Subject: Small underwater drone for work under ice

Hello,

We survey the underside of lake and sea ice for research stations, and we build and repair our own field equipment. We need a torpedo-shaped underwater drone that leaves a dock below the ice, surveys an area 100 m across without a cable, and comes back to recharge. We plan to build five a year.

It should dive to 300 m, run for two hours and reach 1 m/s. It has to steer down to 0.2 m/s. It must also rise, sink and creep forward with its propulsion stopped, because a wash spoils our water samples. Water is fresh or salt, from -2 °C under the ice to 20 °C in our test tank.

On each dive it maps the ice above it, scans to both sides, logs conductivity, temperature and depth, and brings back 10 ml of water. It must report to the dock by sound. After a dive we want the sample out without opening anything that has to stay dry.

One person lowers it by hand, so please stay under 5 kg. Our melted holes are 350 mm wide. On the sledge it travels in a tube of 200 mm bore and 800 mm length; anything that sticks out further must come off and go back on with hand tools.

The dock is fixed. The nose enters a cup, and the dock's inductive coupler lies 2 mm under the cup's floor. The vehicle's half is a potted unit 34 mm in diameter and 22 mm long, with a chamfered face. It gives 24 V and 15 W and carries data, across a gap of 5 mm at most. A full recharge may take 12 hours.

Regards,
Field Equipment

## Design

**What 300 m and 5 kg leave room for**

At 300 m the sea presses with 3 MPa. The vehicle must float neutrally, so its mass limit is also a limit on volume: 5 kg is 4.9 l of sea water. A single dry hull of 100 mm diameter and 700 mm length displaces 5.5 l and would have to weigh 5.6 kg. So I keep the battery, the boards and the main drives dry, in a short tube, and put a flooded fairing round it. Most sensors are potted and live in the wet head.

The tube is 80 mm outside with a 2.5 mm wall, in 6061-T6. Hoop stress is 3 × 40 / 2.5 = 48 MPa, and 60 MPa at the sealing seats, where the wall is 2 mm. Against buckling, even an endless round tube holds 2E/(1-ν²) × (2.5/77.5)³ = 5.2 MPa. Each end has a 10 mm thick cap with two O-rings.

**Moving without a wash**

A vertical thruster would control depth, but it stirs the water we want to sample. A piston that changes the vehicle's volume does not. A 34 mm piston with 50 mm of stroke displaces 45 ml, so 22.7 ml either way from neutral. The sea pushes on it with 908 mm² × 3 MPa = 2.72 kN; with seal drag I allow 2.95 kN. A 50 mm piston would need less than half the stroke but would load the screw with 5.9 kN.

The screw is 8 mm with 1.5 mm lead. At an assumed 28% efficiency it needs 2950 × 0.0015 / (2π × 0.28) = 2.5 N m, and the gearmotor gives 3 N m. A thrust bearing keeps the load off the gearbox. A screw this inefficient locks itself, so there is no brake.

To creep forward the vehicle glides. The piston sits far forward, so that pushing it out lifts the nose as well. The battery slides 15 mm each way on two rods: 302 g × 15 mm is 4.5 kg mm, against 4 kg × 3.1 mm of estimated righting moment, or about 20° of pitch. Fixed wings turn the rise or fall into forward travel. At 30° of pitch, which battery and piston should reach together, 0.22 N of buoyancy gives 0.11 N along the hull, enough for roughly 0.2 m/s.

Whoever lowers the vehicle may hold it by a wing tip and drop it on a foot, so a tip has to carry the whole 4 kg. A wing 6 mm thick at the root, with a tip 6.5 mm long and 3.2 mm thick, would reach about 45 MPa, which is all that sintered PA12 has. So the wings are 8 mm thick at the root, and 16 mm long and 5 mm thick at the tip. That brings the stress down to about 21 MPa, or 42 MPa when the weight comes on suddenly and counts double. That is only 7% below the strength, so a cold wing must carry this load in a trial before release, and be thickened at mid-span if it cracks. The five screws along one side of the root then hold about 100 N each. The price is 390 mm² more frontal area, under 4% of the head's.

**Thrust and steering**

The head's frontal area is about 0.011 m². With a drag coefficient of 0.4, drag at 1 m/s is 0.5 × 1025 × 0.011 × 0.4 = 2.3 N, perhaps 3 N with wings and slots. A 40 mm rotor in a duct at 4,200 rpm should give about 6 N from 0.05 N m. Two barred side intakes feed it, so nothing turns in the open.

Rudders lose their force with the square of speed. A fin with about 500 mm² outside the hull gives some 0.2 N at 1 m/s and 0.008 N at 0.2 m/s. A swivelling nozzle steers whenever the thruster runs: a short burst of 3 N turned by 20° gives 1 N sideways, even from rest. It hangs in a gimbal ring, and two servos move it through 15 mm cranks. The most it should need is 6 × sin 20° × 45 mm = 0.09 N m; each nozzle axis is rated at 0.2 N m.

A shaft seal at 3 MPa would drag on a 30 W motor and wear. I use a magnetic coupling through a titanium can with a 0.8 mm wall instead. I expect it to slip near 0.28 N m, well above the motor's 0.06 N m peak.

**The head, and what it looks through**

The Doppler log looks up at the ice through the upper cover, the side-scan arrays sit in the flanks, and the modem's transducer looks down and forward. The conductivity probe rides in a belly pod. The sample cartridge clips in behind the chin panel, which two screws release. The coupler lies in a seat 3 mm behind the nose tip.

**Making five a year**

Moulds make no sense at this number. The fairings are laser-sintered PA12, which allows bosses, ducts and curved seats in one piece. Hull, piston and drive parts are turned. Trays and plates are laser-cut sheet. Buoyancy foam of 0.25 g/cm³, rated for 300 m, is routed from board into flat slices, so every block is a plain outline of one thickness; only the foam round the tube is bent. Motors, cells, bearings, sensors and wet connectors are bought.

**Cables, assembly and service**

Wet cables plug into bulkhead connectors on the caps, with a loose turn behind the head so that it can be drawn off and then unplugged. The battery's leads run in a rolling loop. The rear cap's wires meet the chassis in a floating connector that mates as the cap goes home.

The piston drive is built on the front cap, then the chassis behind it: bulkheads, rods, battery, tray and boards. All this can be run open. Then come tube, rear cap, collar, foam, skin, thruster, tail, head and wings. For service, the skin slides 17 mm aft to bare the tube's front screws, and head, chassis and boards draw out as one. A magnet over a wing root switches the power, so no switch pierces the hull.

**Check against the brief**

- Length: met, 724 mm for 800.
- Tube of 200 mm bore: met with the wings off, at 168 mm from pod to crown. Each wing leaves with its root block by ten screws. That is slow in gloves, and the complete vehicle will never pass a 200 mm hole.
- Hole of 350 mm: met, span 304 mm.
- Mass: met, 4.0 kg by estimate.
- 300 m: to be tested under pressure; on paper the tube has strength to spare. The piston's sliding seals are part of the dry boundary, since the space behind them vents into the hull. Leak strips watch for this. With the piston fully in, the nut has only 13 mm of thread engaged and bears about 19 MPa; its wear must be worked out, and its boss lengthened if that is too much.
- Two hours: missed at full load. The pack holds 72 Wh and the vehicle draws 35 W, which is 2.06 h to empty and 1.85 h with a tenth kept for getting home. Cold takes more. The computer must therefore still be programmed to throttle the thruster, so that a dive averages at most 72 × 0.9 / 2 = 32 W, less what the cold is measured to take.
- 1 m/s, steering at 0.2 m/s and creeping with the propulsion stopped: to be tested. At full depth I expect only about 18 g of lift to remain.
- Area 100 m across: two hours at 0.5 m/s would be 3.6 km, or 36 lines; to be tested with the endurance.
- Fresh and salt water: the change is 3.9 l × 25 g = 98 g, and the ballast weighs about 98 g in water. That leaves no reserve, so mass must be saved or foam added before the trim is tested in a tank.
- -2 to 20 °C: to be tested. A foil warms the pack before charging. In the 20 °C tank the drive board may reach about 110 °C at its hottest, for a limit of 125 °C.
- Mapping, side scan and reporting by sound: to be tested, because log and arrays work through 2 mm of PA12. Conductivity, temperature and depth: measured by the probe in the pod, whose rating for 300 m is still to be confirmed.
- 10 ml sample: volume not shown yet. It comes out without opening the dry hull. The cartridge is 17 mm across and 62 mm long. With 1 mm walls, 177 mm² × 60 mm inside is 10.6 ml, which leaves 3.4 mm of the length for the filter. With 1.2 mm walls it would fall short, so the maker must give the inside sizes, or the cartridge must grow. At 44 mm long it would hold only about 7 ml.
- Dock: the gap is 3 + 2 = 5 mm at the flat of the coupler's face, with the nose hard against the cup's floor. Nothing is to spare for print and paint, so the 2.7 mm wall before the coupler must be thinned and the coupler moved forward before the transfer of power is tested. Homing is to be tested too; how the cup guides and holds the nose has to be asked.
- Recharge in 12 hours: 5 Ah / 0.56 A = 8.9 h plus the final taper, to be tested.
- Five a year: met; no piece needs a mould.

One more weak spot remains. There is no drop weight, because floating up under ice does not bring the vehicle home; a dead piston drive can lose it. This stays open: it must be worked out whether the thruster alone can bring it back, and the buyer asked about a locator beacon with its own cell.

design.py (build123d, millimetres) builds the pieces and their assembly, and ends with product, the parts list, where each made piece names the folder of its shop programs. Its other words: bodies: what moves as one, the first standing still; joins: how the copies of a body hold; joints: a tree, each at 0 in the pose drawn; stops: copies that meet at the end of a range; loops: pins that close a linkage; couples: gears, screws, belts and cables; cables: drawn only; order: each copy with the way it comes from, and how far; show: about six seconds of the product at work; stands: false if it is held, hung or bolted down; yearly: how many are made in a year; spec: the ratings, loads, sizes and flows of such a product; drives: what moves each axis; tools: tool points with their payload; balances: it walks, flies, swims or balances. Part 1 of 4:

FILE: design.py
"""Under-ice autonomous underwater vehicle: a dry pressure hull inside a flooded fairing.

x runs aft from the nose along the hull's axis, y to starboard, z up. Angles round the
hull count from starboard (0) over the top (90). Fairings are built about the nose,
turned pieces along x from their own front face.
"""

import functools
import math

from build123d import *


# ---- Fairing
AXIS_HEIGHT = 86
BODY_R, HEAD_R, WALL = 50, 55.5, 2
HEAD_END, SKIN_START, SKIN_END, STERN = 232, 234, 545, 705
GAP = 0.2  # round covers and inserts
SIDES = (-1, 1)
AXES, DIAGONALS = (0, 90, 180, 270), (45, 135, 225, 315)

# x, half width, keel, crown, widest line, fullness of the upper half
HEAD_ROWS = [(1, 2, 3, 9, 6, 2), (2, 6.5, -3.5, 16.5, 6, 2), (5, 14, -12.5, 33, 5, 2), (13, 24.5, -22, 53, 4, 1.95),
             (23, 31, -29, 66, 3, 1.9), (35, 37.5, -36, 74.5, 2, 1.85), (49, 42.5, -42, 80, 1, 1.8), (70, 48, -48, 82, 0, 1.8),
             (94, 52, -52, 80, 0, 1.8), (124, 55, -55, 73.5, 0, 1.85), (150, HEAD_R, -HEAD_R, 66, 0, 1.9),
             (181, HEAD_R, -HEAD_R, 58, 0, 2), (205, HEAD_R, -HEAD_R, HEAD_R, 0, 2), (HEAD_END, HEAD_R, -HEAD_R, HEAD_R, 0, 2)]
COVER_EDGE = [(4, 0), (8.5, 13), (18, 23.5), (30, 31), (47, 37), (70, 41), (100, 42.5), (125, 41), (150, 35.5), (170, 29),
              (186, 21), (197, 12), (203, 0)]
COVER_RISE, COVER_SLOPE, COVER_APEX = 28, 8, (95, 0, -40)
COVER_NOTCHES, NOTCH_LIP = [(COVER_EDGE[0][0], 29, 4), (65, 102, 5.5), (150, 184, 1.8)], 1.8  # from, to, height; over the shell's lip they are open slots
VENT_D, VENT_PITCH, VENT_FIRST, VENT_COUNT = 1.5, 15, 46.5, 14
COVER_SEATS = [(46, -26, 31), (46, 26, 31), (186, 0, 47)]
CHIN_TOP, CHIN_END, CHIN_CORNER = -11.5, 84, 6
CHIN_VENTS = [(17, -17), (30, -17), (43, -17), (56, -17), (43, -27)]
CHIN_SEATS = [(75, side * 40.5, CHIN_TOP - 4) for side in SIDES]
FRAME_Z, FRAME_T = -6, 3
FRAME_SEATS = [(x, side * y, FRAME_Z - 3) for x, y in ((106, 48.5), (177, 50)) for side in SIDES]
HEAD_SCREW_X, HEAD_SCREW_ANGLES, HEAD_PAD_R = 222, (57, 123, 270), 51.2
COLLAR_START, COLLAR_R, COLLAR_BORE_R = 214, 53.2, 46
INSERT_START, INSERT_R, INSERT_HALF, INSERT_ANGLES = 222, 52, 22, (90, 225, 315)
INSERT_SCREW_X, INSERT_SCREW_HALF, INSERT_BLEND = 227, 11, 2.5
POD_OUTLINE = [(124, -55), (183, -86), (203, -86), (203, -50), (124, -50)]
POD_WIDTH, POD_NOSE, POD_SEAT = 16, 127, (168, 12.5, -58.5)
PROBE_D, PROBE_X, PROBE_L, PROBE_Z, PROBE_PLUG = 13, 190, 34, -78, 5

FLARE = [(SKIN_START, HEAD_R), (250, 54.5), (262, 52), (278, BODY_R)]
SKIN_SCREW_X, SKIN_SCREW_ANGLES = 272, (203, 337)
LINING_R = 46.5  # inside of the skin where screws are sunk into it
PANEL_XS, PANEL_L, PANEL_HALF, PANEL_R, PANEL_PAD_R = (298, 465.5), 28.5, 35.5, 47.4, 43
PANEL_SCREWS = [(x, a) for x in (2, PANEL_L - 2) for a in (-33.3, -16.5, 0, 16.5, 33.3)] + [(PANEL_L / 2, a) for a in (-33.3, 33.3)]
PANEL_VENTS = [(PANEL_L / 2 + dx, a) for dx in (-5, 0, 5) for a in (-24, 0, 24)]
WING_ROOT, WING_TIP, SPAN = (378, 49, 8), (443, 16, 5), 304  # leading edge, chord, thickness
WING_FOOT_X, WING_FOOT_L, WING_FOOT_W, LEDGE_R = 371, 62, 18, 41.8
ROOT_X, ROOT_PITCH, ROOT_ROW, ROOT_HALF = 351, 29.2, 17, 22.5
ROOT_START, ROOT_END = ROOT_X - 6, ROOT_X + 3 * ROOT_PITCH + 6
ROOT_SCREWS = [(ROOT_X + k * ROOT_PITCH, a) for k in range(4) for a in (-ROOT_ROW, ROOT_ROW)] + [(ROOT_X + k * ROOT_PITCH, 0) for k in (0, 3)]
WING_SCREWS = [(376 + k * 13.3, a) for k in range(5) for a in (-8.5, 8.5)]
LARGE_SEAT_R, SMALL_SEAT_R = 48, 48.6

TAIL = [(SKIN_END, BODY_R), (575, 49.6), (605, 48.7), (630, 47), (655, 44.2), (680, 39.3), (STERN, 31.2)]
FIN_ROOT, FIN_TIP = (30, 651, 47.5, 4.5), (55.5, 687, 18.5, 1.8)  # radius, leading edge, chord, thickness
STRIP_X, STRIP_L, STRIP_HALF, STRIP_R = 555.5, 9, 22, 48
STRIP_FRAME, STRIP_SLOT = 1.5, (6, 20.3)  # each strip frames two slots, between these angles from its screw; they flood and vent the tail
# The tail's crown is filled down to the slots' upper ends, so that no air stays above them; a way along it leads air past the foam
CEILING_Z, CROWN_WAY, COLLAR_VENT_W, COLLAR_VENT_Z = 43.5, 2.5, 7, 50.5
INTAKE = [(550, 7), (580, 10.5), (590, 19), (620, 19)]
INTAKE_MOUTH = [(552, 0), (554, 4.5), (578, 8), (591, 16), (604, 17), (615, 15), (618, 0)]
INTAKE_THROAT = [(578, 0), (579.5, 4), (585, 7.5), (592, 10.5), (599, 11.3), (605, 8), (608, 0)]
LINER_SEAT, PORT_Y = 40, 26.5
TAIL_SCREW_X, SPIGOT_R, TAB_R, TAB_T, TAB_HALF = STRIP_X + STRIP_L / 2, 47.8, 46.3, 4.8, 6  # a black screw in each strip

# ---- Pressure hull, 3 MPa
CAP_X, CAP_FLANGE, CAP_PLATE, CAP_L = 240, 3, 10, 23
TUBE_R, TUBE_WALL, TUBE_L, SEAT_R = 40, 2.5, 290, 38  # seats 76 H8/d8, room for the anodising
RELIEF_R, RELIEF_L = 38.6, 6  # wider than the fitted O-rings, which pass the screw holes without touching them
TUBE_X = CAP_X + CAP_FLANGE
CAP_FLOOR, REAR_X = CAP_X + CAP_PLATE, TUBE_X + TUBE_L + CAP_FLANGE
REAR_FLOOR = REAR_X - CAP_PLATE
CAP_GROOVES = [(12, 3.3, SEAT_R - 2), (17, 3.3, SEAT_R - 2)]  # x, width, root; O-rings 71.5 x 2.5
TUBE_SCREW_X, TUBE_SCREW_ANGLES = 4, (22.5, 157.5, 247.5, 292.5)  # uneven, so that the caps go in one way only
PORT_R, VALVE_R, COLLAR_BOLT_R = 26, 28.5, 34
ANODE_R, ANODE_ANGLE, ANODE_L = 30, 337.5, 12
G18 = (9.728, 0.907)  # G1/8 pressure port

# ---- Buoyancy engine, 45 ml
STROKE, PISTON_R, LEAD = 50, 17, 1.5
CYLINDER_L, CYLINDER_R, CYLINDER_BOLT_R, CYLINDER_FLANGE_R, CYLINDER_FLAT = 142, 19, 22.5, 27, 19.3
BOSS_L, GUIDE_R, GUIDE_D, GUIDE_L, GUIDE_ANGLES = 12, 12.3, 4, 73, (30, 150, 210, 330)
# The switch stem reaches 14 past the magnet of the piston fully out, so that each reed lies abreast of it at its end of the stroke
STEM_R, STEM_L, VENT_ANGLE, STEM_ANGLE, PISTON_MAGNET = 10.5, 92, 90, 270, (9.5, 305)
PISTON_L, CROWN, NUT_L, NUT_FLANGE, NUT_BOSS = 71, 16, 8, 2, 8
CYLINDER_X = CAP_X - CYLINDER_L
PISTON_X = CYLINDER_X + 2 + STROKE / 2
SCREW_X, SCREW_L, SCREW_COLLAR = 156, 104, 67
THRUST_X, RADIAL_X = CAP_X - BOSS_L - 2, CAP_FLOOR - 6.5
CIRCLIP_X = RADIAL_X + 5.2  # 0.2 of end float
COUPLING_X, COUPLING_L, CROSS_PIN_X, SHAFT_PIN_X, SHAFT_PIN_D = CIRCLIP_X + 1.5, 22, 257.5, 267, 2.5
GEARMOTOR_X, GEARMOTOR_L, GEARMOTOR_R, GEARMOTOR_BOLT_R = 279, 72, 11, 8.5
LANTERN_X, LANTERN_BOLT_R = CAP_FLOOR - 1.4, 18
LANTERN_L = GEARMOTOR_X - LANTERN_X

# ---- Chassis and trim mass
# Two columns stand on the front cap: a standoff, a post and a guide rod each, screwed end to end with a bulkhead clamped at every joint
ROD_Y, ROD_D, BULKHEAD_XS, BULKHEAD_T, BULKHEAD_R = 29, 6, (280, 349, 474), 5, 37.2
CHASSIS_STANDOFF_L = BULKHEAD_XS[0] - CAP_FLOOR
POST_L, ROD_L = (b - a - BULKHEAD_T for a, b in zip(BULKHEAD_XS, BULKHEAD_XS[1:]))
TRAY_X, TRAY_L, TRAY_W, TRAY_Z, TRAY_T, TRAY_SCREW_Y = BULKHEAD_XS[0], 199, 52, 15, 1.5, 13
BOARD_XS, BOARD_L, BOARD_W, BOARD_T, BOARD_Z = (284, 349, 414), 63, 48, 1.6, TRAY_Z + 4
BOARD_HOLES = [(x, side * (BOARD_W / 2 - 3.5)) for x in (3.5, BOARD_L - 3.5) for side in SIDES]
BRIDGE_X, THERMAL_PAD_W = 45, 20  # the thruster's bridge on the drive board; a soft pad under it leads its heat into the tray
# Top-entry keyed sockets, JST GH and XH: board, x and y on it, height; a plug stands PLUG_RISE above its socket
PLUG_RISE = 2.8
SOCKETS = {"log": (0, 14, -17, 4.5), "pump": (0, 26, -17, 4.5), "leak": (0, 37, -17, 4.5), "ends": (0, 48, -17, 4.5), "modem": (0, 58.5, 0, 4.5),
           "sensors": (0, 13, 17.5, 4.5), "dock": (0, 23.5, 17, 4.5), "computer in": (0, 36.5, 17, 4.5), "computer bus": (0, 50, 17, 4.5),
           "coil": (1, 4.5, 0, 7), "battery": (1, 29.5, -11, 7), "drive out": (1, 57, 0, 7), "computer out": (1, 16, 18, 4.5),
           "drive in": (2, 5, 0, 7), "phases": (2, 58, 0, 7), "piston": (2, 15, -17, 4.5), "trim": (2, 29, -17, 4.5),
           "trim sensor": (2, 41, -17, 4.5), "port servo": (2, 51, -17, 4.5), "drive bus": (2, 13, 17, 4.5), "depth": (2, 25, 17, 4.5),
           "halls": (2, 38, 17, 4.5), "starboard servo": (2, 51, 17, 4.5)}
TRIM, TRIM_Y, TRIM_Z, TRIM_LEAD, TRIM_BOLT = 15, -28, -10, 0.7, 4.5  # the screw runs beside the port rod, which guides the carriage
TRIM_MOTOR_L, TRIM_SCREW_L, TRIM_SENSOR_Y = 42, 48, -20
PACK_W, PACK_CORNER, PACK_L, PACK_Z = 44.4, 11.35, 80, -10  # four 21700 cells of 21.7 x 70.8 with their foil, wrap, tabs and protection board
PACK_PLAY, PAD_T, CARRIAGE_WALL, CARRIAGE_END = 0.4, 2, 1.4, 2
SLEEVE_L = CARRIAGE_END + PACK_L + PAD_T
CARRIAGE_X, CARRIAGE_L, BUSH_L, TRIM_NUT_L = BULKHEAD_XS[1] + BULKHEAD_T + 2 + TRIM, SLEEVE_L + CARRIAGE_END, 8, 6
LID_SCREWS = [(side * 26, -12) for side in SIDES]
MODEM_L, MODEM_W, MODEM_H, MODEM_Y, MODEM_Z, MODEM_BOLT = 62, 44, 16, 1, -20, 15
LEAK_Z, LEAK_L, LEAK_FOOT = -31, 16, 2

# ---- Thruster and nozzle
STANDOFF_L, STANDOFF_R, MOTOR_BOLT_R, MOTOR_BOLT_ANGLES = 25, 26, 11, (30, 150, 270)
MOTOR_X = REAR_FLOOR - STANDOFF_L - 2
# The stern's leads meet the chassis in a connector that mates as the rear cap goes home
STERN_R, STERN_ANGLE, STERN_BOLT, STERN_W, STERN_L = 29, 315, 9, 26, MOTOR_X - BULKHEAD_XS[2] - BULKHEAD_T
STERN_SOCKET_L, STERN_GAP, STERN_PIN_L = 12, 1, 12  # the gap takes up the stack; the pins clock the cap before its O-rings grip
DRIVING_HUB_X, DRIVING_SCREW_X, MAGNET_X, MAGNET_L = MOTOR_X + 3, 2.5, 513, 11
CAN_X, CAN_FLANGE, CAN_BOLT_R = 510, 2.5, 14.5
CAN_L = REAR_X + CAN_FLANGE - CAN_X
SHAFT_TUBE_X, SHAFT_TUBE_L = 527, 100
ROTOR_X, ROTOR_L, ROTOR_R, HUB_R, ROTOR_PITCH, BLADES, VANES = SHAFT_TUBE_X + SHAFT_TUBE_L, 14, 20, 9.5, 40, 3, 5
SHAFT_L, ROTOR_PIN_X, ROTOR_PIN_L, ROTOR_PLAY = 134, 3, 12, 0.2
DUCT_X, DUCT_END, DUCT_R, FOOT_R = 570, 644, ROTOR_R + 0.7, 32
DUCT_LUG_R, DUCT_LUG_ANGLES = 27, (67.5, 112.5, 247.5, 292.5)
PIVOT_X, BALL_R, THROAT_R, SWING = 680, 18, 14, 20
NOZZLE_R, NOZZLE_BORE_R, NOZZLE_L, NOZZLE_MOUTH, LINK_ANGLES = 26.7, 22.5, 45, 4.5, (225, 315)
SERVO_X, SERVO_Z, SERVO_LUGS, SERVO_LUG_Y, CRANK, CRANK_FACE, BALL_FOOT = 612, -33.5, (-21.5, 9.5), 13, 15, 23.6, 3.4

# ---- Sensors, foam and ballast
LOG_X, LOG_BOLT, LOG_H, LOG_STANDOFF_L = 75, 17, 22, 45
LOG_Z = FRAME_Z + FRAME_T + LOG_STANDOFF_L
LOG_POSTS = [(LOG_X + a * LOG_BOLT, b * LOG_BOLT) for a in SIDES for b in SIDES]
RECEIVER_X, RECEIVER_BOLT, RECEIVER_R = 42, 8, 14
COMPASS_H, COMPASS_PLUG_Y, SENSOR_PLUG_L = 10, -10, 12
# The coupler's chamfered face lies in a seat of the nose's wall, 5 from the coil in the dock's cup
COIL_FACE, COIL_FLAT_R, COIL_RIM_X, COIL_R, COIL_X, COIL_Z, COIL_BOLT, COIL_PLAY = 4, 7, 10, 17, 26, 7, 7, 0.3
SONAR_X, SONAR_Y, SONAR_L, SONAR_H, SAMPLER_Y, UNIT_BOLT = 141, 44.5, 56, 11, 32.5, 18
TRANSCEIVER_X, TRANSCEIVER_Y, TRANSCEIVER_L, TRANSCEIVER_W, TRANSCEIVER_H = 159, 33, 94, 20, 24
JUNCTION_X, JUNCTION_L, JUNCTION_W, JUNCTION_H, JUNCTION_BOLT = 88, 28, 14, 9, 9
CARTRIDGE_X, CARTRIDGE_Z, CARTRIDGE_R, CARTRIDGE_L, CLIP_W, CLIP_BOLT = 67.5, -19.5, 8.5, 62, 28, 9
SAMPLE_XS, SAMPLE_ANGLES, SAMPLE_R, BARB_L = (100, 92), (310, 230), 41.5, 7  # inlet and outlet
FOAM_T, HEAD_FOAM_X, NOSE_FOAM_X, NOSE_FOAM_L, TAIL_FOAM_X, THIN_FOAM_T = 25, 108, 52, 45.5, DUCT_X, 22
DOME_FOAM_X, DOME_FOAM_CORNER, DOME_FOAM_CROWN = 109, (32, 52), 67.5
HEAD_FOAM_R, CABLE_WAY_R, TAIL_FOAM_R, STERN_FOAM_T, ROUTED_R = 50.8, 48, 44.2, 24, 2.6  # the router leaves inside corners round
HULL_FOAM_X, HULL_FOAM_L, HULL_FOAM_T, HULL_FOAM_HALF = 251, 136, 7.5, 50.5
CONE_FOAM_X, CONE_FOAM_BORE_R, CONE_FOAM_RS = 637, 27.7, (41.3, 36.8)
DUCT_FOAM_R, DUCT_FOAM_LOW, LUG_WAY_R = 44, -12, 4.6
BALLAST_L, BALLAST_W, BALLAST_T, SHIM_T, BALLAST_BOLT, BALLAST_SHIFT = 25, 40, 2, 0.5, 13, 4
# Two stations, about equally far from the centre of buoyancy: behind the chin panel and under the tail cone; x and z of their screws' seats
NOSE_STATION, AFT_STATION = (101.5, -36), (567, -28)
# Plates and shims at each, for sea water at half the design depth. A station takes up to 12 mm of them on the same screws;
# in water a plate weighs 13.5 g and a shim 3.4 g, and fresh water takes out nearly all
BALLAST_PLATES, BALLAST_SHIMS = (4, 3), (1, 0)

PITCH = {1.6: 0.35, 2: 0.4, 2.5: 0.45, 3: 0.5, 4: 0.7}
AFT, FORE, UP, DOWN = (1, 0, 0), (-1, 0, 0), (0, 0, 1), (0, 0, -1)
FROM_BASE = (Align.CENTER, Align.CENTER, Align.MIN)


# ================================================================ Places and features

def polar(r, angle):
    return r * math.cos(math.radians(angle)), r * math.sin(math.radians(angle))


def facing(at, way):
    """A place whose z points along way."""
    return Plane(at, x_dir=(0, 1, 0) if abs(way[0]) > 0.9 else AFT, z_dir=way).location


def radial(x, r, angle):
    return facing((x, *polar(r, angle)), (0, *polar(1, angle)))


def axial(x, r, angle, way):
    return facing((x, *polar(r, angle)), way)


def block(x0, x1, y0, y1, z0, z1):
    return Solid.make_box(abs(x1 - x0), abs(y1 - y0), abs(z1 - z0), Plane((min(x0, x1), min(y0, y1), min(z0, z1))))


def post(place, d, low, high):
    """A cylinder on the z axis of place."""
    return Solid.make_cylinder(d / 2, high - low, Plane(place).offset(low))


def barrel(x0, x1, r, y=0, z=0):
    return post(facing((0, y, z), AFT), 2 * r, x0, x1)


def sector(x0, x1, r0, r1, middle, half):
    """A piece of a ring about the hull's axis."""
    face = Face(Wire.make_polygon([(x, *polar(r, middle - half)) for x, r in ((x0, r0), (x1, r0), (x1, r1), (x0, r1))]))
    return Solid.revolve(face, 2 * half, Axis.X)


def half_section(outside, inside=()):
    """The sketch of a turned piece. Points are (x, r); a third number is the radius of the arc that leads there."""
    inside = inside or [(outside[0][0], 0), (outside[-1][0], 0)]
    edges = [Edge.make_line(outside[k][:2], inside[k][:2]) for k in (0, -1)]
    with BuildSketch() as sketch:
        with BuildLine():
            add(edges)
            for points in (outside, inside):
                for a, b in zip(points, points[1:]):
                    RadiusArc(a[:2], b[:2], b[2]) if len(b) > 2 else Line(a[:2], b)
        make_face()
    return sketch.sketch


def groove(x, width, root):
    return barrel(x, x + width, root + 6) - barrel(x, x + width, root)


def drilled(place, d, depth, **more):
    """A hole that enters at place, against its z."""
    return dict(at=[round(v, 4) for v in place.position], along=[round(-v, 6) for v in Plane(place).z_dir], d=d, depth=depth, **more)


def tapped(place, size, thread, depth, pitch=None):
    fine = dict(pitch=pitch) if pitch else {}
    return drilled(place, round((size - (pitch or PITCH[size])) * 20) / 20, depth, tap=size, tap_depth=thread, **fine)


def bores(holes):
    """The cutters of a list of holes, each with its drill point, thread, reamed size and countersink."""
    cutters, lift = [], 0.2
    for hole in holes:
        plane, r, depth = Plane(hole["at"], z_dir=hole["along"]), hole.get("ream", hole["d"]) / 2, hole["depth"]
        wall = [(r, -lift)]
        if "tap" in hole:
            wall = [(hole["tap"] / 2, -lift), (hole["tap"] / 2, hole["tap_depth"]), (r, hole["tap_depth"])]
        if "countersink" in hole:
            wall = [(hole["countersink"] / 2 + lift, -lift), (r, hole["countersink"] / 2 - r)]
        outline = [(0, -lift), *wall, (r, depth), (0, depth + 0.3 * hole["d"])]
        cutters.append(plane * Solid.revolve(Face(Wire.make_polygon([(u, 0, v) for u, v in outline])), 360, Axis.Z))
    return cutters


def cut(*shapes):
    for shape in shapes:
        add(shape, mode=Mode.SUBTRACT)


def sunk(place, head_d, shank_d, length):
    """Counterbore and clearance hole of a screw whose head bears at place."""
    return post(place, head_d, 0, 30) + post(place, shank_d, -length, 0)


def countersunk(place, head_d, shank_d, length):
    outline = [(0, 1), (head_d / 2, 1), (head_d / 2, 0), (shank_d / 2, (shank_d - head_d) / 2), (shank_d / 2, -length), (0, -length)]
    return place * Solid.revolve(Face(Wire.make_polygon([(u, 0, v) for u, v in outline])), 360, Axis.Z)


def insert_hole(place, size=2.5):
    return post(place, size + 1, -5.5, 0)


def loop(half, at):
    """A closed smooth outline through a half and its mirror image; at turns each pair of numbers into a point."""
    points = [at(u, v) for u, v in half + [(u, -v) for u, v in half[-2:0:-1]]]
    return Wire([Edge.make_spline(points, periodic=True)])


def foil(span, nose, chord, thickness):
    """A symmetric wing section at y = span, with a blunt trailing edge."""
    half = [(0, 0), (0.03, 0.42), (0.12, 0.8), (0.3, 1), (0.6, 0.85), (1, 0)]
    rim = [(nose + u * chord, span, v * (thickness / 2 - 0.4) + 0.4 * min(u / 0.03, 1)) for u, v in half]
    points = [(x, y, -z) for x, y, z in rim[:0:-1]] + rim
    return Wire([Edge.make_spline(points, parameters=list(range(len(points)))), Edge.make_line(points[-1], points[0])])


# ================================================================ Head

def even(rows, count=34):
    """Rows at even steps, on curves that pass through the given ones and never overshoot them."""
    steps = [math.hypot(b[0] - a[0], max(abs(v - u) for u, v in zip(a[1:4], b[1:4]))) for a, b in zip(rows, rows[1:])]
    rates = [[(v - u) / h for u, v in zip(a, b)] for a, b, h in zip(rows, rows[1:], steps)]
    slopes = [rates[0], *([2 * p * q / (p + q) if p * q > 0 else 0 for p, q in zip(a, b)] for a, b in zip(rates, rates[1:])), rates[-1]]
    out = []
    for i in range(count):
        s, k = i * sum(steps) / (count - 1), 0
        while k < len(steps) - 1 and s > steps[k]:
            s, k = s - steps[k], k + 1
        t, h = s / steps[k], steps[k]
        out.append([(1 + 2 * t) * (1 - t) ** 2 * a + t * (1 - t) ** 2 * h * p + t * t * (3 - 2 * t) * b + t * t * (t - 1) * h * q
                    for a, b, p, q in zip(rows[k], rows[k + 1], slopes[k], slopes[k + 1])])
    return out


@functools.cache
def head_body(depth=0):
    """The head's outer body, or what lies that deep under its surface; an inner body runs past the open end."""
    rows, wires = even(HEAD_ROWS), []
    for k, (x, *sizes, mid, power) in enumerate(rows):
        a, b = rows[max(k - 1, 0)], rows[min(k + 1, len(rows) - 1)]
        leans = [math.atan2(way * (b[i] - a[i]), b[0] - a[0]) for i, way in ((1, 1), (2, -1), (3, 1))]
        shift = depth * math.sin(leans[0])
        half, keel, crown = (size - way * (depth - shift * math.sin(lean)) / math.cos(lean) for size, lean, way in zip(sizes, leans, (1, -1, 1)))
        x += shift + (depth / 2 if k == len(rows) - 1 else 0)
        points = []
        for turn in range(-90, 270, 15):
            c, s = polar(1, turn)
            n, high = (power, crown - mid) if s > 0 else (2, keel - mid)
            points.append((x, half * math.copysign(abs(c) ** (2 / n), c), mid + high * abs(s) ** (2 / n)))
        wires.append(Wire([Edge.make_spline(points, periodic=True, parameters=list(range(25)))]))
    return Solid.make_loft(wires)


@functools.cache
def cover_zone(grow=0):
    """The cone that parts the upper cover from the shell, about square to the surface."""
    middle, length, width = (COVER_EDGE[0][0] + COVER_EDGE[-1][0]) / 2, COVER_EDGE[-1][0] - COVER_EDGE[0][0], max(y for _, y in COVER_EDGE)
    apex = Vector(COVER_APEX)

    def rim(far):
        def at(x, y):
            x = middle + (x - middle) * (1 + 2 * grow / length)
            return apex + (Vector(x, y * (1 + grow / width), COVER_RISE + x * math.tan(math.radians(COVER_SLOPE))) - apex) * far
        return loop(COVER_EDGE, at)
    return Solid.make_loft([rim(0.75), rim(1.8)], ruled=True)


def chin_zone(grow=0):
    with BuildPart() as zone:
        with BuildSketch(Plane.XZ):
            with Locations((CHIN_END + grow, CHIN_TOP + grow)):
                RectangleRounded(120, 80, CHIN_CORNER + grow, align=Align.MAX)
        extrude(amount=70, both=True)
    return zone.part


COVER_SCREWS = [facing((x, y, z - 3), DOWN) for x, y, z in COVER_SEATS]
COVER_NUTS = [facing(at, DOWN) for at in COVER_SEATS]
CHIN_SCREWS = [facing((x, y, z - 2), DOWN) for x, y, z in CHIN_SEATS]
CHIN_NUTS = [facing(at, DOWN) for at in CHIN_SEATS]
FRAME_SCREWS = [facing(at, DOWN) for at in FRAME_SEATS]
POD_SCREWS = [facing((POD_SEAT[0], side * POD_SEAT[1], POD_SEAT[2]), DOWN) for side in SIDES]
POD_NUTS = [place * Pos(0, 0, -5) for place in POD_SCREWS]
# A station's z points away from its seat, and its x from the screws toward the plates' middle
STATIONS = [Plane((NOSE_STATION[0], 0, NOSE_STATION[1]), x_dir=UP, z_dir=FORE).location, facing((AFT_STATION[0], 0, AFT_STATION[1]), DOWN)]
BALLAST_NUTS = [station * Pos(0, side * BALLAST_BOLT, 0) for station in STATIONS for side in SIDES]
BALLAST_SCREWS = [station * Pos(0, side * BALLAST_BOLT, plates * BALLAST_T + shims * SHIM_T)
                  for station, plates, shims in zip(STATIONS, BALLAST_PLATES, BALLAST_SHIMS) for side in SIDES]
SAMPLE_PORTS = [radial(x, SAMPLE_R, a) * Rot(0, 0, turn) for x, a, turn in zip(SAMPLE_XS, SAMPLE_ANGLES, (180, 0))]
HEAD_SCREWS = [radial(HEAD_SCREW_X, HEAD_PAD_R + 2, a) for a in HEAD_SCREW_ANGLES]
HEAD_NUTS = [radial(HEAD_SCREW_X, HEAD_PAD_R, a) for a in HEAD_SCREW_ANGLES]
INSERT_SCREWS = [radial(INSERT_SCREW_X, HEAD_R - 2, a + side * INSERT_SCREW_HALF) for a in INSERT_ANGLES for side in SIDES]


def seam_blend(angle, side, r0, r1):
    """What rounds the shell's corner where the end of a collar insert meets the seam."""
    corner = radial(HEAD_END, 0, angle) * block(-INSERT_BLEND, 1, side, -side * INSERT_BLEND, r0, r1)
    return corner - post(radial(HEAD_END, 0, angle) * Pos(-INSERT_BLEND, -side * INSERT_BLEND, 0), 2 * INSERT_BLEND, r0, r1)


def coil_outline(grow=0):
    return [(COIL_FACE - grow, COIL_FLAT_R + grow / 2), (COIL_RIM_X - grow / 2, COIL_R + grow), (COIL_X, COIL_R + grow)]


def make_head_shell():
    deep, seat = head_body(2 * WALL + 0.3), head_body(WALL + GAP)
    with BuildPart() as shell:
        add(head_body())
        cut(head_body(WALL) - (cover_zone(4) - deep) - (chin_zone(2) - deep))
        add([post(Pos(at), 8.5, 0, 7) & head_body(1) for at in CHIN_SEATS])
        cut(cover_zone() - seat, cover_zone(-5), chin_zone() - seat, chin_zone(-4))
        cut([block(x0, x1, side * 11, side * 60, 20, 70) & cover_zone(-NOTCH_LIP) for x0, x1, high in COVER_NOTCHES if high > NOTCH_LIP for side in SIDES])
        revolve(Pos(0, 0, COIL_Z) * half_section(coil_outline(COIL_PLAY)), Axis((0, 0, COIL_Z), AFT), mode=Mode.SUBTRACT)  # the coupler's seat
        # Lugs for the cover
        for x, y, z in COVER_SEATS[:2]:
            add((post(Pos(x, y, z), 9, -3, 0) + block(x - 4.5, x + 4.5, y, 2 * y, z - 3, z)) & head_body(3))
        x, _, z = COVER_SEATS[2]
        add((post(Pos(x, 0, z), 9, -3, 0) + block(x, x + 18, -4.5, 4.5, z - 3, z) + block(x + 12, x + 18, -4.5, 4.5, z, HEAD_R)) & head_body(3))
        # Bosses for the head frame, the pod, the ballast, the sampler's ports and the collar screws
        for place in FRAME_SCREWS:
            add(post(place, 10, -3, 25) & head_body(1))
        for place in POD_NUTS:
            add(post(place, 8, -6, 3) & head_body(1))
        for place in BALLAST_NUTS[:2]:
            add((post(place, 8, -6, 0) + place * block(-20, 0, -4, 4, -6, 0)) & head_body(1))
        for place in SAMPLE_PORTS:
            add(post(place, 9, 4, 15) & head_body(1))
        for place in HEAD_NUTS:
            add(place * block(-7, HEAD_END - HEAD_SCREW_X, -6, 6, 0, 3))
        cut([sector(INSERT_START - GAP, HEAD_END + 1, 50, 60, a, INSERT_HALF + GAP) for a in INSERT_ANGLES])
        cut([seam_blend(a + side * (INSERT_HALF + GAP), side, 50, 60) for a in INSERT_ANGLES for side in SIDES])
        cut([sunk(place, 7, 2.9, 5) for place in FRAME_SCREWS], [sunk(place, 7.5, 3.4, 3) for place in HEAD_SCREWS])
        cut([post(place, 2.9, -4, 1) for place in COVER_SCREWS], [insert_hole(place) for place in CHIN_NUTS])
        cut([post(place, 4, -7, 0) for place in BALLAST_NUTS[:2]], [post(place, 5.2, 0, 15) for place in SAMPLE_PORTS])
        cut([post(place, 3.5, -5, 3) for place in POD_NUTS])
        # Slot under the pod for the probe's cable and the cover's rear screw
        with BuildSketch(Plane.XY.offset(-50)):
            with Locations((PROBE_X - 3, 0)):
                SlotOverall(24, 8)
        extrude(amount=-10, mode=Mode.SUBTRACT)
    return shell.part


def make_upper_cover():
    crown = Edge.make_spline([(row[0], 0, row[3]) for row in even(HEAD_ROWS)])
    with BuildPart() as cover:
        add(head_body() & cover_zone(-GAP))
        cut(head_body(WALL))
        cut([block(x0, x1, side * 11, side * 60, 20, 70) - cover_zone(-high) for x0, x1, high in COVER_NOTCHES for side in SIDES])
        add([post(Pos(at), 7, 0, 40) & head_body(1) for at in COVER_SEATS])
        seat = DOME_FOAM_X + THIN_FOAM_T  # lugs for the foam
        add([block(seat, seat + WALL, side * 8, side * 22, HEAD_FOAM_R + 2, 80) & head_body(1) for side in SIDES])
        cut([insert_hole(place) for place in COVER_NUTS])
        vents = [(VENT_FIRST + k * VENT_PITCH) / crown.length for k in range(VENT_COUNT)]
        cut([post(Plane(crown.position_at(u), z_dir=crown.tangent_at(u).cross(Vector(0, 1, 0))).location, VENT_D, -3, 3) for u in vents])
    return cover.part


def make_chin_panel():
    with BuildPart() as chin:
        add(head_body() & chin_zone(-GAP))
        cut(head_body(WALL))
        for place in CHIN_NUTS:
            add(post(place, 8, 0, 14) & head_body(1))
        cut([sunk(place, 5.4, 2.9, 3) for place in CHIN_SCREWS])
        cut([post(facing((x, 0, z), (0, 1, 0)), VENT_D, -60, 60) for x, z in CHIN_VENTS])
    return chin.part


def make_belly_pod():
    with BuildPart() as pod:
        with BuildSketch(Plane.XZ):
            Polygon(*POD_OUTLINE, align=None)
        extrude(amount=POD_WIDTH / 2, both=True)
        fillet([e for e in pod.edges() if e.center().Z < -60 and abs(e.center().Y) > 1 and e.center().X < POD_OUTLINE[2][0] - 1], 6)
        with BuildSketch(Plane.XY.offset(POD_OUTLINE[-1][1])):  # the wedge ends in a round nose 1 high, not in a feather edge
            with Locations((POD_NOSE, 0)):
                SlotOverall(100, POD_WIDTH + 1, align=(Align.MIN, Align.CENTER))
        extrude(amount=-40, mode=Mode.INTERSECT)
        with BuildSketch(Plane.XY.offset(POD_SEAT[2])):  # ears
            with Locations((POD_SEAT[0], 0)):
                SlotCenterToCenter(2 * POD_SEAT[1], 9, rotation=90)
        extrude(amount=8)
        cut(barrel(100, 220, HEAD_R + 0.03), *[post(place, 2.9, -8, 1) for place in POD_SCREWS])
        cut(barrel(PROBE_X, 220, PROBE_D / 2 + 0.1, z=PROBE_Z))
        with BuildSketch(Plane.XY.offset(PROBE_Z + 4)):  # well for the probe's plug
            with Locations((PROBE_X, 0)):
                SlotOverall(21, 11)
        extrude(amount=25, mode=Mode.SUBTRACT)
    return pod.part


SKIN_SCREWS = [radial(SKIN_SCREW_X, LARGE_SEAT_R, a) for a in SKIN_SCREW_ANGLES]
SKIN_NUTS = [radial(SKIN_SCREW_X, LINING_R, a) for a in SKIN_SCREW_ANGLES]
COLLAR_SCREWS = [axial(CAP_X - 4, COLLAR_BOLT_R, a, FORE) for a in AXES]


def make_collar():
    """Joins head and skin to the front cap; its rim is the black seam."""
    with BuildPart() as collar:
        outside = [(COLLAR_START, COLLAR_R - 1), (COLLAR_START + 1, COLLAR_R), (HEAD_END, COLLAR_R), (HEAD_END, HEAD_R), (SKIN_START, HEAD_R),
                   (SKIN_START, COLLAR_R), (CAP_X - 1, COLLAR_R), (CAP_X, COLLAR_R - 1), (CAP_X, TUBE_R + 3), (CAP_X + 6, TUBE_R + 3)]
        inside = [(COLLAR_START, COLLAR_BORE_R), (CAP_X - 4, COLLAR_BORE_R), (CAP_X - 4, 36), (CAP_X, 36), (CAP_X, TUBE_R + GAP),
                  (CAP_X + 5.5, TUBE_R + GAP), (CAP_X + 6, TUBE_R + 0.7)]
        revolve(half_section(outside, inside), Axis.X)
        add([post(place, 9, -4, 0) for place in COLLAR_SCREWS])
        # Fingers keep the head's foam forward, against the ballast posts
        add([sector(HEAD_FOAM_X + 4 * FOAM_T, COLLAR_START + 1, COLLAR_BORE_R + 0.5, 49.5, a, 5) for a in (60, 120, 230, 310)])
        add([sector(CAP_X - 1, SKIN_SCREW_X + 6, TUBE_R + 0.4, LINING_R, a, 8) for a in SKIN_SCREW_ANGLES])
        cut([post(place, 3.4, -5, 1) for place in COLLAR_SCREWS], [post(place, 1.7, -9, 0) for place in INSERT_SCREWS])
        cut([post(place, 3.5, -7, 1) for place in SKIN_NUTS])
        cut([place * block(-9, HEAD_END - HEAD_SCREW_X, -6.3, 6.3, 0, 6) for place in HEAD_NUTS], [insert_hole(place, 3) for place in HEAD_NUTS])
        cut([sector(INSERT_START - GAP, HEAD_END, INSERT_R, 60, a, INSERT_HALF + GAP) for a in INSERT_ANGLES])
        cut([barrel(CAP_X - 6, CAP_X + 1, 1.5, *polar(45, a)) for a in (250, 290)])  # flood holes
        cut(block(COLLAR_START, CAP_X, -COLLAR_VENT_W / 2, COLLAR_VENT_W / 2, TUBE_R + 3.5, COLLAR_VENT_Z))  # lets the mid-body's air into the head
        cut([post(radial(TUBE_X + TUBE_SCREW_X, TUBE_R, a), 7, -1, 5) for a in TUBE_SCREW_ANGLES])  # the tube's screws come out past the collar
    return collar.part


def make_collar_insert():
    with BuildPart() as insert:
        add(sector(INSERT_START, HEAD_END, INSERT_R, HEAD_R, 90, INSERT_HALF))
        fillet([e for e in insert.edges().filter_by(GeomType.LINE) if abs(e.center().X - INSERT_START) < 0.01], 2)
        cut([sunk(place, 4.8, 2.5, 3) for place in INSERT_SCREWS[:2]])
    return insert.part


# ================================================================ Mid-body

FLANKS = [Rot(180, 0, 0), Rot(0, 0, 0)]  # port, starboard
PANELS = [flank * Pos(x, 0, 0) for flank in FLANKS for x in PANEL_XS]
PANEL_SEATS = [panel * radial(x, SMALL_SEAT_R, a) for panel in PANELS for x, a in PANEL_SCREWS]
ROOT_SEATS = [flank * radial(x, LARGE_SEAT_R, a) for flank in FLANKS for x, a in ROOT_SCREWS]
ROOT_NUTS = [flank * radial(x, LINING_R, a) for flank in FLANKS for x, a in ROOT_SCREWS]
WING_SEATS = [flank * radial(x, SMALL_SEAT_R, a) for flank in FLANKS for x, a in WING_SCREWS]
TAIL_SCREWS = [radial(TAIL_SCREW_X, BODY_R - 0.3, a) for a in DIAGONALS]
TAIL_NUTS = [radial(TAIL_SCREW_X, TAB_R - 0.1, a) for a in DIAGONALS]


def make_skin():
    inner, rib = BODY_R - WALL, TUBE_R + 0.3
    with BuildPart() as skin:
        with BuildSketch():
            with BuildLine():
                Spline(*FLARE, tangents=(AFT, AFT))
                Spline(FLARE[-1], (SKIN_END, BODY_R))
                Polyline((SKIN_END, BODY_R), (SKIN_END, SPIGOT_R), (SKIN_END + 8, SPIGOT_R), (SKIN_END + 9, SPIGOT_R - 1), (SKIN_END + 9, 45),
                         (530, 45), (530, rib), (526, rib), (525, rib + 1), (525, inner))
                Spline((525, inner), (FLARE[-1][0], inner))
                Spline(*[(x, r - WALL) for x, r in FLARE], tangents=(AFT, AFT))
                Line(FLARE[0], (SKIN_START, HEAD_R - WALL))
            make_face()
        revolve(axis=Axis.X)
        # Gaps in the rib for the flood water and the tube's screws, and in the spigot for the intakes
        cut([sector(520, 535, 39, 44, a, 28) for a in AXES], *[sector(SKIN_END, SKIN_END + 10, 40, 52, a, 16) for a in (0, 180)])
        add(barrel(525, SKIN_END + 9, 45.5) & block(525, SKIN_END + 9, -20, 20, CEILING_Z, BODY_R))
        add([sector(SKIN_SCREW_X - 6, SKIN_SCREW_X + 6, LINING_R, inner + 1.6, a, 8) for a in SKIN_SCREW_ANGLES])
        add([flank * sector(ROOT_START - 3, ROOT_END + 3, LEDGE_R, inner + 1, 0, ROOT_HALF + 3) for flank in FLANKS])
        add([panel * sector(-3, PANEL_L + 3, PANEL_PAD_R, inner + 1, 0, PANEL_HALF + 3) for panel in PANELS])
        add([sector(SKIN_END - 6, TAIL_SCREW_X + 5, TAB_R - TAB_T, TAB_R, a, TAB_HALF) for a in DIAGONALS])
        cut([panel * sector(-GAP, PANEL_L + GAP, PANEL_R, 52, 0, PANEL_HALF + GAP) for panel in PANELS])
        cut([panel * sector(6, PANEL_L - 6, 42, 52, 0, PANEL_HALF - 7) for panel in PANELS])
        cut([flank * sector(ROOT_START - GAP, ROOT_END + GAP, LINING_R, 52, 0, ROOT_HALF + GAP) for flank in FLANKS])
        cut([flank * block(ROOT_X + 6, WING_FOOT_X + WING_FOOT_L + GAP, 38, 52, -WING_FOOT_W / 2 - GAP, WING_FOOT_W / 2 + GAP) for flank in FLANKS])
        cut([post(place, 1.2, -7, 0) for place in PANEL_SEATS], [sunk(place, 5.2, 2.9, 3) for place in SKIN_SCREWS])
        cut([post(place, 3.5, -7, 1) for place in ROOT_NUTS + TAIL_NUTS])
    return skin.part


def make_side_panel():
    with BuildPart() as panel:
        add(sector(0, PANEL_L, PANEL_R, BODY_R, 0, PANEL_HALF))
        cut([sunk(radial(x, SMALL_SEAT_R, a), 3.4, 1.9, 3) for x, a in PANEL_SCREWS])
        # Each screw's recess runs out through the nearest edge, and at a corner through both
        for x, a in PANEL_SCREWS:
            seat, along, across = radial(x, SMALL_SEAT_R, a), math.copysign(3, x - PANEL_L / 2), math.copysign(3, -a)
            if x != PANEL_L / 2:
                cut(seat * block(0, along, -1.6, 1.6, 0, 3))
            if abs(a) > 30:
                cut(seat * block(-1.6, 1.6, 0, across, 0, 3))
            if x != PANEL_L / 2 and abs(a) > 30:
                cut(seat * block(0, along, 0, across, 0, 3))
        cut([post(radial(x, BODY_R, a), 1.2, -4, 1) for x, a in PANEL_VENTS])
    return panel.part


def wing_section(y, grow=0):
    share = (y - BODY_R) / (SPAN / 2 - BODY_R)
    nose, chord, thickness = (root + share * (tip - root) for root, tip in zip(WING_ROOT, WING_TIP))
    return foil(y, nose - grow, chord + 2 * grow, thickness + 2 * grow)


def make_wing():
    with BuildPart() as wing:
        add(Solid.make_loft([wing_section(LINING_R - 2), wing_section(SPAN / 2)], ruled=True))
        # The foot that the small screws draw against the root block
        add(sector(WING_FOOT_X, WING_FOOT_X + WING_FOOT_L, TUBE_R + 0.5, LINING_R, 0, 20) & block(0, SKIN_END, 0, BODY_R, -WING_FOOT_W / 2, WING_FOOT_W / 2))
        cut([post(radial(x, BODY_R, a), 1.2, -12, 0) for x, a in WING_SCREWS])
    return wing.part


def make_root_block():
    """Lies flush in the skin, and comes off with its wing."""
    with BuildPart() as root:
        add(sector(ROOT_START, ROOT_END, LINING_R, BODY_R, 0, ROOT_HALF))
        cut(Solid.make_loft([wing_section(LINING_R - 1, GAP), wing_section(BODY_R + 1, GAP)], ruled=True))
        cut([sunk(radial(x, LARGE_SEAT_R, a), 5.2, 2.9, 3) for x, a in ROOT_SCREWS])
        cut([sunk(radial(x, SMALL_SEAT_R, a), 3.4, 1.9, 3) for x, a in WING_SCREWS])
    return root.part


# ================================================================ Tail

@functools.cache
def tail_body(depth=0):
    points = [(x, r - depth) for x, r in TAIL]
    with BuildPart() as body:
        with BuildSketch():
            with BuildLine():
                Spline(*points, tangents=(AFT, (*polar(1, -22), 0)))
                Polyline(points[-1], (STERN, 0), (SKIN_END, 0), points[0])
            make_face()
        revolve(axis=Axis.X)
    return body.part


def intake_zone(grow, inner):
    """The keyhole outline of the starboard intake, from y = inner outward."""
    with BuildPart() as zone:
        with BuildSketch(Plane.XZ.offset(-inner)) as keyhole:
            Polygon(*[(x, -z) for x, z in INTAKE], *INTAKE[::-1], align=None)
            fillet(keyhole.vertices(), 4)
            if grow:
                offset(amount=grow)
        extrude(amount=-20)
    return zone.part


def throat(y, grow=0):
    middle = (INTAKE_THROAT[0][0] + INTAKE_THROAT[-1][0]) / 2
    return loop(INTAKE_THROAT, lambda x, z: (middle + (x - middle) * (1 + grow / 15), y, z * (1 + grow / 11)))


def throat_zone(y0, y1, grow=0):
    return Solid.extrude(Face(throat(y0, grow)), (0, y1 - y0, 0))


def strip_slots(middle):
    first, last = STRIP_SLOT
    return [sector(STRIP_X + STRIP_FRAME, STRIP_X + STRIP_L - STRIP_FRAME, 45, 52, middle + side * (first + last) / 2, (last - first) / 2) for side in SIDES]


def make_tail_cone():
    with BuildPart() as cone:
        add(tail_body())
        fin = Solid.make_loft([foil(*FIN_ROOT), foil(*FIN_TIP)], ruled=True)
        add([Rot(a, 0, 0) * fin for a in AXES])
        cut(tail_body(WALL))
        # Seats behind the strips and the intake liners
        add([sector(STRIP_X - 1, STRIP_X + STRIP_L + 2, STRIP_R - 1.5, STRIP_R + 0.8, a, STRIP_HALF + 2) for a in DIAGONALS])
        add([flank * (intake_zone(2, LINER_SEAT - 1.5) & tail_body(1)) for flank in FLANKS])
        add(tail_body(1) & block(SKIN_END + 9 + GAP, STERN, -30, 30, CEILING_Z, BODY_R))
        seat = CONE_FOAM_X + 2 * THIN_FOAM_T  # shoulders for the foam, apart at the crown to let air by
        add([sector(seat, seat + WALL, CONE_FOAM_RS[1] - 4, CONE_FOAM_RS[1] + 0.8, 90 + side * 55, 45) for side in SIDES])
        cut([sector(STRIP_X - 0.1, STRIP_X + STRIP_L + 0.1, STRIP_R, 52, a, STRIP_HALF + 0.1) for a in DIAGONALS])
        cut([slot for a in DIAGONALS for slot in strip_slots(a)], block(STRIP_X + STRIP_FRAME, STRIP_X + STRIP_L - STRIP_FRAME, -22, 22, 0, CEILING_Z))
        # Under the upper strips the slots run on to the end of the seat, where the filled crown would leave it a feather edge
        cut([sector(STRIP_X + STRIP_FRAME, STRIP_X + STRIP_L - STRIP_FRAME, 45, 52, a + side * (STRIP_HALF - 2), 2.1) for a, side in zip(DIAGONALS, (1, -1))])
        cut([flank * intake_zone(0.15, LINER_SEAT) for flank in FLANKS], [flank * throat_zone(35, 42, 2) for flank in FLANKS])
        cut([post(place, 2.9, -5, 0) for place in TAIL_SCREWS])
    return cone.part


def make_intake_liner():
    with BuildPart() as liner:
        add(intake_zone(0, LINER_SEAT) & tail_body())
        add(throat_zone(PORT_Y + 0.3, LINER_SEAT, 1.7))
        mouth = loop(INTAKE_MOUTH, lambda x, z: (x, BODY_R + 0.2, z))
        cut(Solid.make_loft([mouth, throat(LINER_SEAT + 1.5), throat(PORT_Y - 1)], ruled=True))
    return liner.part

def make_rear_strip():
    with BuildPart() as strip:
        add(sector(STRIP_X, STRIP_X + STRIP_L, STRIP_R, 52, 90, STRIP_HALF) & tail_body())
        cut(countersunk(Rot(90 - DIAGONALS[0], 0, 0) * TAIL_SCREWS[0], 5.6, 2.9, 3), strip_slots(90))
    return strip.part


# ================================================================ Pressure hull

TUBE_OUTSIDE = [(0, TUBE_R - 0.3), (0.3, TUBE_R), (TUBE_L - 0.3, TUBE_R), (TUBE_L, TUBE_R - 0.3)]
TUBE_MOUTH = [(0, RELIEF_R + 0.3), (0.8, RELIEF_R), (RELIEF_L, RELIEF_R), (RELIEF_L + 2.2, SEAT_R), (21, SEAT_R), (23, TUBE_R - TUBE_WALL)]  # 15 degree lead-in
TUBE_INSIDE = TUBE_MOUTH + [(TUBE_L - x, r) for x, r in TUBE_MOUTH[::-1]]
TUBE_SEATS = [(TUBE_SCREW_X, a) for a in TUBE_SCREW_ANGLES] + [(TUBE_L - TUBE_SCREW_X, 180 - a) for a in TUBE_SCREW_ANGLES]
TUBE_HOLES = [drilled(radial(x, TUBE_R, a), 2.7, 2.5) for x, a in TUBE_SEATS]
TUBE_SCREWS = [radial(TUBE_X + x, TUBE_R, a) for x, a in TUBE_SEATS]


def make_pressure_tube():
    with BuildPart() as tube:
        revolve(half_section(TUBE_OUTSIDE, TUBE_INSIDE), Axis.X)
        cut(bores(TUBE_HOLES))
    return tube.part


CAP_BAND_R, CAP_SPIGOT_R, CAP_BORE_R = RELIEF_R - 0.05, SEAT_R - 0.05, 33.5
CAP_RIM = [(0, TUBE_R - 0.5), (0.5, TUBE_R), (CAP_FLANGE, TUBE_R), (CAP_FLANGE, CAP_BAND_R), (CAP_FLANGE + RELIEF_L, CAP_BAND_R),
           (CAP_FLANGE + RELIEF_L + 1.5, CAP_SPIGOT_R), (CAP_L - 1.2, CAP_SPIGOT_R), (CAP_L, CAP_SPIGOT_R - 0.4)]
CAP_HOLLOW = [(CAP_PLATE, CAP_BORE_R), (CAP_L - 0.5, CAP_BORE_R), (CAP_L, CAP_BORE_R + 0.5)]
CAP_RADIAL_HOLES = [tapped(radial(CAP_FLANGE + TUBE_SCREW_X, CAP_BAND_R, a), 2.5, 6, 7.5) for a in TUBE_SCREW_ANGLES]
ANODE_HOLE = tapped(axial(0, ANODE_R, ANODE_ANGLE, FORE), 3, 6.3, 7.8)  # its bare thread bonds the anode to the cap
BOSS_R, BOSS_GROOVE = PISTON_R - 0.04, (-7, 2.7, PISTON_R - 1.5)  # O-ring 30.5 x 2
FRONT_CAP_OUTSIDE = [(-BOSS_L, BOSS_R - 0.4), (1.5 - BOSS_L, BOSS_R), (0, BOSS_R), *CAP_RIM]
THRUST_SEAT = [(-BOSS_L, 8.3), (0.3 - BOSS_L, 8), (3 - BOSS_L, 8), (3 - BOSS_L, 4.5)]  # F8-16M
SCREW_SEAT_R, SHAFT_SEAT_R = 7.996, 4.51  # bearing seats: 16 M7; 9 F7, for ceramic rings that are bonded in
RADIAL_SEAT = [(CAP_PLATE - 7, 4.5), (CAP_PLATE - 7, 6.5), (CAP_PLATE - 6.5, 6.5), (CAP_PLATE - 6.5, SCREW_SEAT_R), (CAP_PLATE - 1.8, SCREW_SEAT_R),
               (CAP_PLATE - 1.5, SCREW_SEAT_R + 0.3), (CAP_PLATE - 1.5, 15), (CAP_PLATE - 0.3, 15), (CAP_PLATE, 15.3)]  # 688, and the lantern's pilot
FRONT_CAP_INSIDE = THRUST_SEAT + RADIAL_SEAT + CAP_HOLLOW
FRONT_CAP_WET_HOLES = ([tapped(axial(0, PORT_R, a, FORE), 8, 12, 13.5, pitch=1) for a in DIAGONALS]
                       + [tapped(axial(0, r, a, FORE), 3, 6.3, 7.8) for r in (CYLINDER_BOLT_R, COLLAR_BOLT_R) for a in AXES] + [ANODE_HOLE]
                       + [drilled(axial(-BOSS_L, GUIDE_R, a, FORE), 3.8, BOSS_L + 0.5, ream=GUIDE_D + 0.02) for a in GUIDE_ANGLES]
                       + [drilled(axial(-BOSS_L, STEM_R, a, FORE), 3.1, BOSS_L + CAP_PLATE) for a in (VENT_ANGLE, STEM_ANGLE)])
FRONT_CAP_DRY_HOLES = ([tapped(axial(CAP_PLATE, ROD_Y, a, AFT), 3, 6.3, 7.8) for a in (0, 180)]
                       + [tapped(axial(CAP_PLATE, LANTERN_BOLT_R, a, AFT), 3, 6.3, 7.8) for a in DIAGONALS])


def make_front_cap():
    with BuildPart() as cap:
        revolve(half_section(FRONT_CAP_OUTSIDE, FRONT_CAP_INSIDE), Axis.X)
        cut([groove(*g) for g in CAP_GROOVES], groove(*BOSS_GROOVE))
        cut(bores(FRONT_CAP_WET_HOLES + FRONT_CAP_DRY_HOLES + CAP_RADIAL_HOLES))
    return cap.part


CAN_SEAT_R = 11
REAR_CAP_INSIDE = [(0, CAN_SEAT_R + 0.4), (1.5, CAN_SEAT_R), (CAP_PLATE - 0.3, CAN_SEAT_R), (CAP_PLATE, CAN_SEAT_R + 0.3), *CAP_HOLLOW]
REAR_CAP_WET_HOLES = ([tapped(axial(0, r, a, FORE), 8, 12, 13.5, pitch=1) for r, a in ((VALVE_R, 135), (PORT_R, 225), (PORT_R, 315))]
                      + [tapped(axial(0, PORT_R, 45, FORE), G18[0], 12, 13.5, pitch=G18[1])]
                      + [tapped(axial(0, FOOT_R, a, FORE), 3, 6.3, 7.8) for a in AXES] + [ANODE_HOLE]
                      + [tapped(axial(0, CAN_BOLT_R, a, FORE), 2.5, 6.3, 7.8) for a in DIAGONALS])
REAR_CAP_DRY_HOLES = [tapped(axial(CAP_PLATE, STANDOFF_R, a, AFT), 3, 6.3, 7.8) for a in AXES]


def make_rear_cap():
    with BuildPart() as cap:
        revolve(half_section(CAP_RIM, REAR_CAP_INSIDE), Axis.X)
        cut([groove(*g) for g in CAP_GROOVES])
        cut(bores(REAR_CAP_WET_HOLES + REAR_CAP_DRY_HOLES + CAP_RADIAL_HOLES))
    return cap.part


# ================================================================ Buoyancy engine

CYLINDER_OUTSIDE = [(0, CYLINDER_R - 1), (1, CYLINDER_R), (CYLINDER_L - 3, CYLINDER_R), (CYLINDER_L - 3, CYLINDER_FLANGE_R),
                    (CYLINDER_L - 0.3, CYLINDER_FLANGE_R), (CYLINDER_L, CYLINDER_FLANGE_R - 0.3)]
CYLINDER_INSIDE = [(0, PISTON_R - 1), (2, PISTON_R - 1), (2, PISTON_R), (CYLINDER_L - 2, PISTON_R), (CYLINDER_L, PISTON_R + 0.55)]
CYLINDER_HOLES = [drilled(axial(CYLINDER_L, CYLINDER_BOLT_R, a, AFT), 3.4, 3.5) for a in AXES]


def make_cylinder():
    with BuildPart() as cylinder:
        revolve(half_section(CYLINDER_OUTSIDE, CYLINDER_INSIDE), Axis.X)
        cut([radial(CYLINDER_L, CYLINDER_FLAT, a) * block(-4, 1, -30, 30, 0, 10) for a in DIAGONALS])  # flats clear the penetrators
        cut(bores(CYLINDER_HOLES))
    return cylinder.part


SKIRT_R, RECESS_R = PISTON_R - 1.5, 12.5
PISTON_OUTSIDE = [(0, PISTON_R - 0.4), (0.3, PISTON_R - 0.1), (PISTON_L - 0.3, PISTON_R - 0.1), (PISTON_L, PISTON_R - 0.4)]
# The tips of the screw and of the switch stem enter the crown
PISTON_INSIDE = [(CROWN - 10.5, RECESS_R), (CROWN, RECESS_R), (CROWN, SKIRT_R), (PISTON_L - 0.5, SKIRT_R), (PISTON_L, SKIRT_R + 0.3)]
GLAND_R = PISTON_R - 1.7  # a sliding gland: 15 % squeeze on O-rings 30 x 2
WIPER_GROOVE, GUIDE_GROOVE = (1.2, 2.15, GLAND_R), (12.1, 2.65, PISTON_R - 1.5)
SEAL_GROOVES = [(x, 2.65, GLAND_R) for x in (4.5, 8.3)]
PISTON_GROOVES = [WIPER_GROOVE, *SEAL_GROOVES, GUIDE_GROOVE]


def make_piston():
    with BuildPart() as piston:
        revolve(half_section(PISTON_OUTSIDE), Axis.X)
        revolve(half_section(PISTON_INSIDE), Axis.X, mode=Mode.SUBTRACT)
        cut([groove(*g) for g in PISTON_GROOVES])
    return piston.part


NUT_OUTSIDE = [(-NUT_BOSS, 6), (0.5 - NUT_BOSS, 6.5), (0, 6.5), (0, SKIRT_R - 0.3), (1, SKIRT_R - 0.03), (NUT_L - NUT_FLANGE, SKIRT_R - 0.03),
               (NUT_L - NUT_FLANGE, PISTON_R - 0.06), (NUT_L - 0.3, PISTON_R - 0.06), (NUT_L, PISTON_R - 0.36)]
NUT_HOLES = ([drilled(axial(NUT_L, GUIDE_R, a, AFT), GUIDE_D + 0.3, NUT_L + 0.5) for a in GUIDE_ANGLES]
             + [drilled(axial(NUT_L, STEM_R, VENT_ANGLE, AFT), 3.1, NUT_L + 0.5), drilled(axial(NUT_L, *PISTON_MAGNET, AFT), 3.1, 2.1)])
STEM_SLOT_W, STEM_SLOT_SWAY = 4, 1.6  # the nut may wind up against its rods without touching the switch stem


def make_piston_nut():
    """Its flange guides the piston's tail, and four hardened rods take the screw's torque."""
    with BuildPart() as nut:
        revolve(half_section(NUT_OUTSIDE, [(-NUT_BOSS, 4), (NUT_L, 4)]), Axis.X)
        with BuildSketch(Plane.YZ):
            with Locations(polar(STEM_R, STEM_ANGLE)):
                SlotCenterToCenter(2 * STEM_SLOT_SWAY, STEM_SLOT_W)
        extrude(amount=NUT_L, mode=Mode.SUBTRACT)
        cut(bores(NUT_HOLES))
    return nut.part


SCREW_OUTSIDE = [(0, 3), (1, 4), (SCREW_COLLAR, 4), (SCREW_COLLAR, 7), (SCREW_COLLAR + 3, 7), (SCREW_COLLAR + 3, 4), (SCREW_L - 0.5, 4), (SCREW_L, 3.5)]
SCREW_RELIEF = (SCREW_COLLAR - 3, 3, 3)
CIRCLIP_GROOVE = (CIRCLIP_X - SCREW_X - 0.05, 0.9, 3.8)  # DIN 471 8
FORK_X, FORK_W = CROSS_PIN_X - SCREW_X - 0.5, 3.1  # the coupling's pin slides into the fork


def make_piston_screw():
    with BuildPart() as screw:
        revolve(half_section(SCREW_OUTSIDE), Axis.X)
        cut(groove(*SCREW_RELIEF), groove(*CIRCLIP_GROOVE))
        with BuildSketch():
            SlotCenterPoint((SCREW_L, 0), (FORK_X, 0), FORK_W)
        extrude(amount=5, both=True, mode=Mode.SUBTRACT)
        revolve(half_section([(0, 1.15), (1.95, 0.03)]), Axis.X, mode=Mode.SUBTRACT)  # centre hole
    return screw.part


COUPLING_OUTSIDE = [(0, 6.7), (0.3, 7), (COUPLING_L - 0.3, 7), (COUPLING_L, 6.7)]
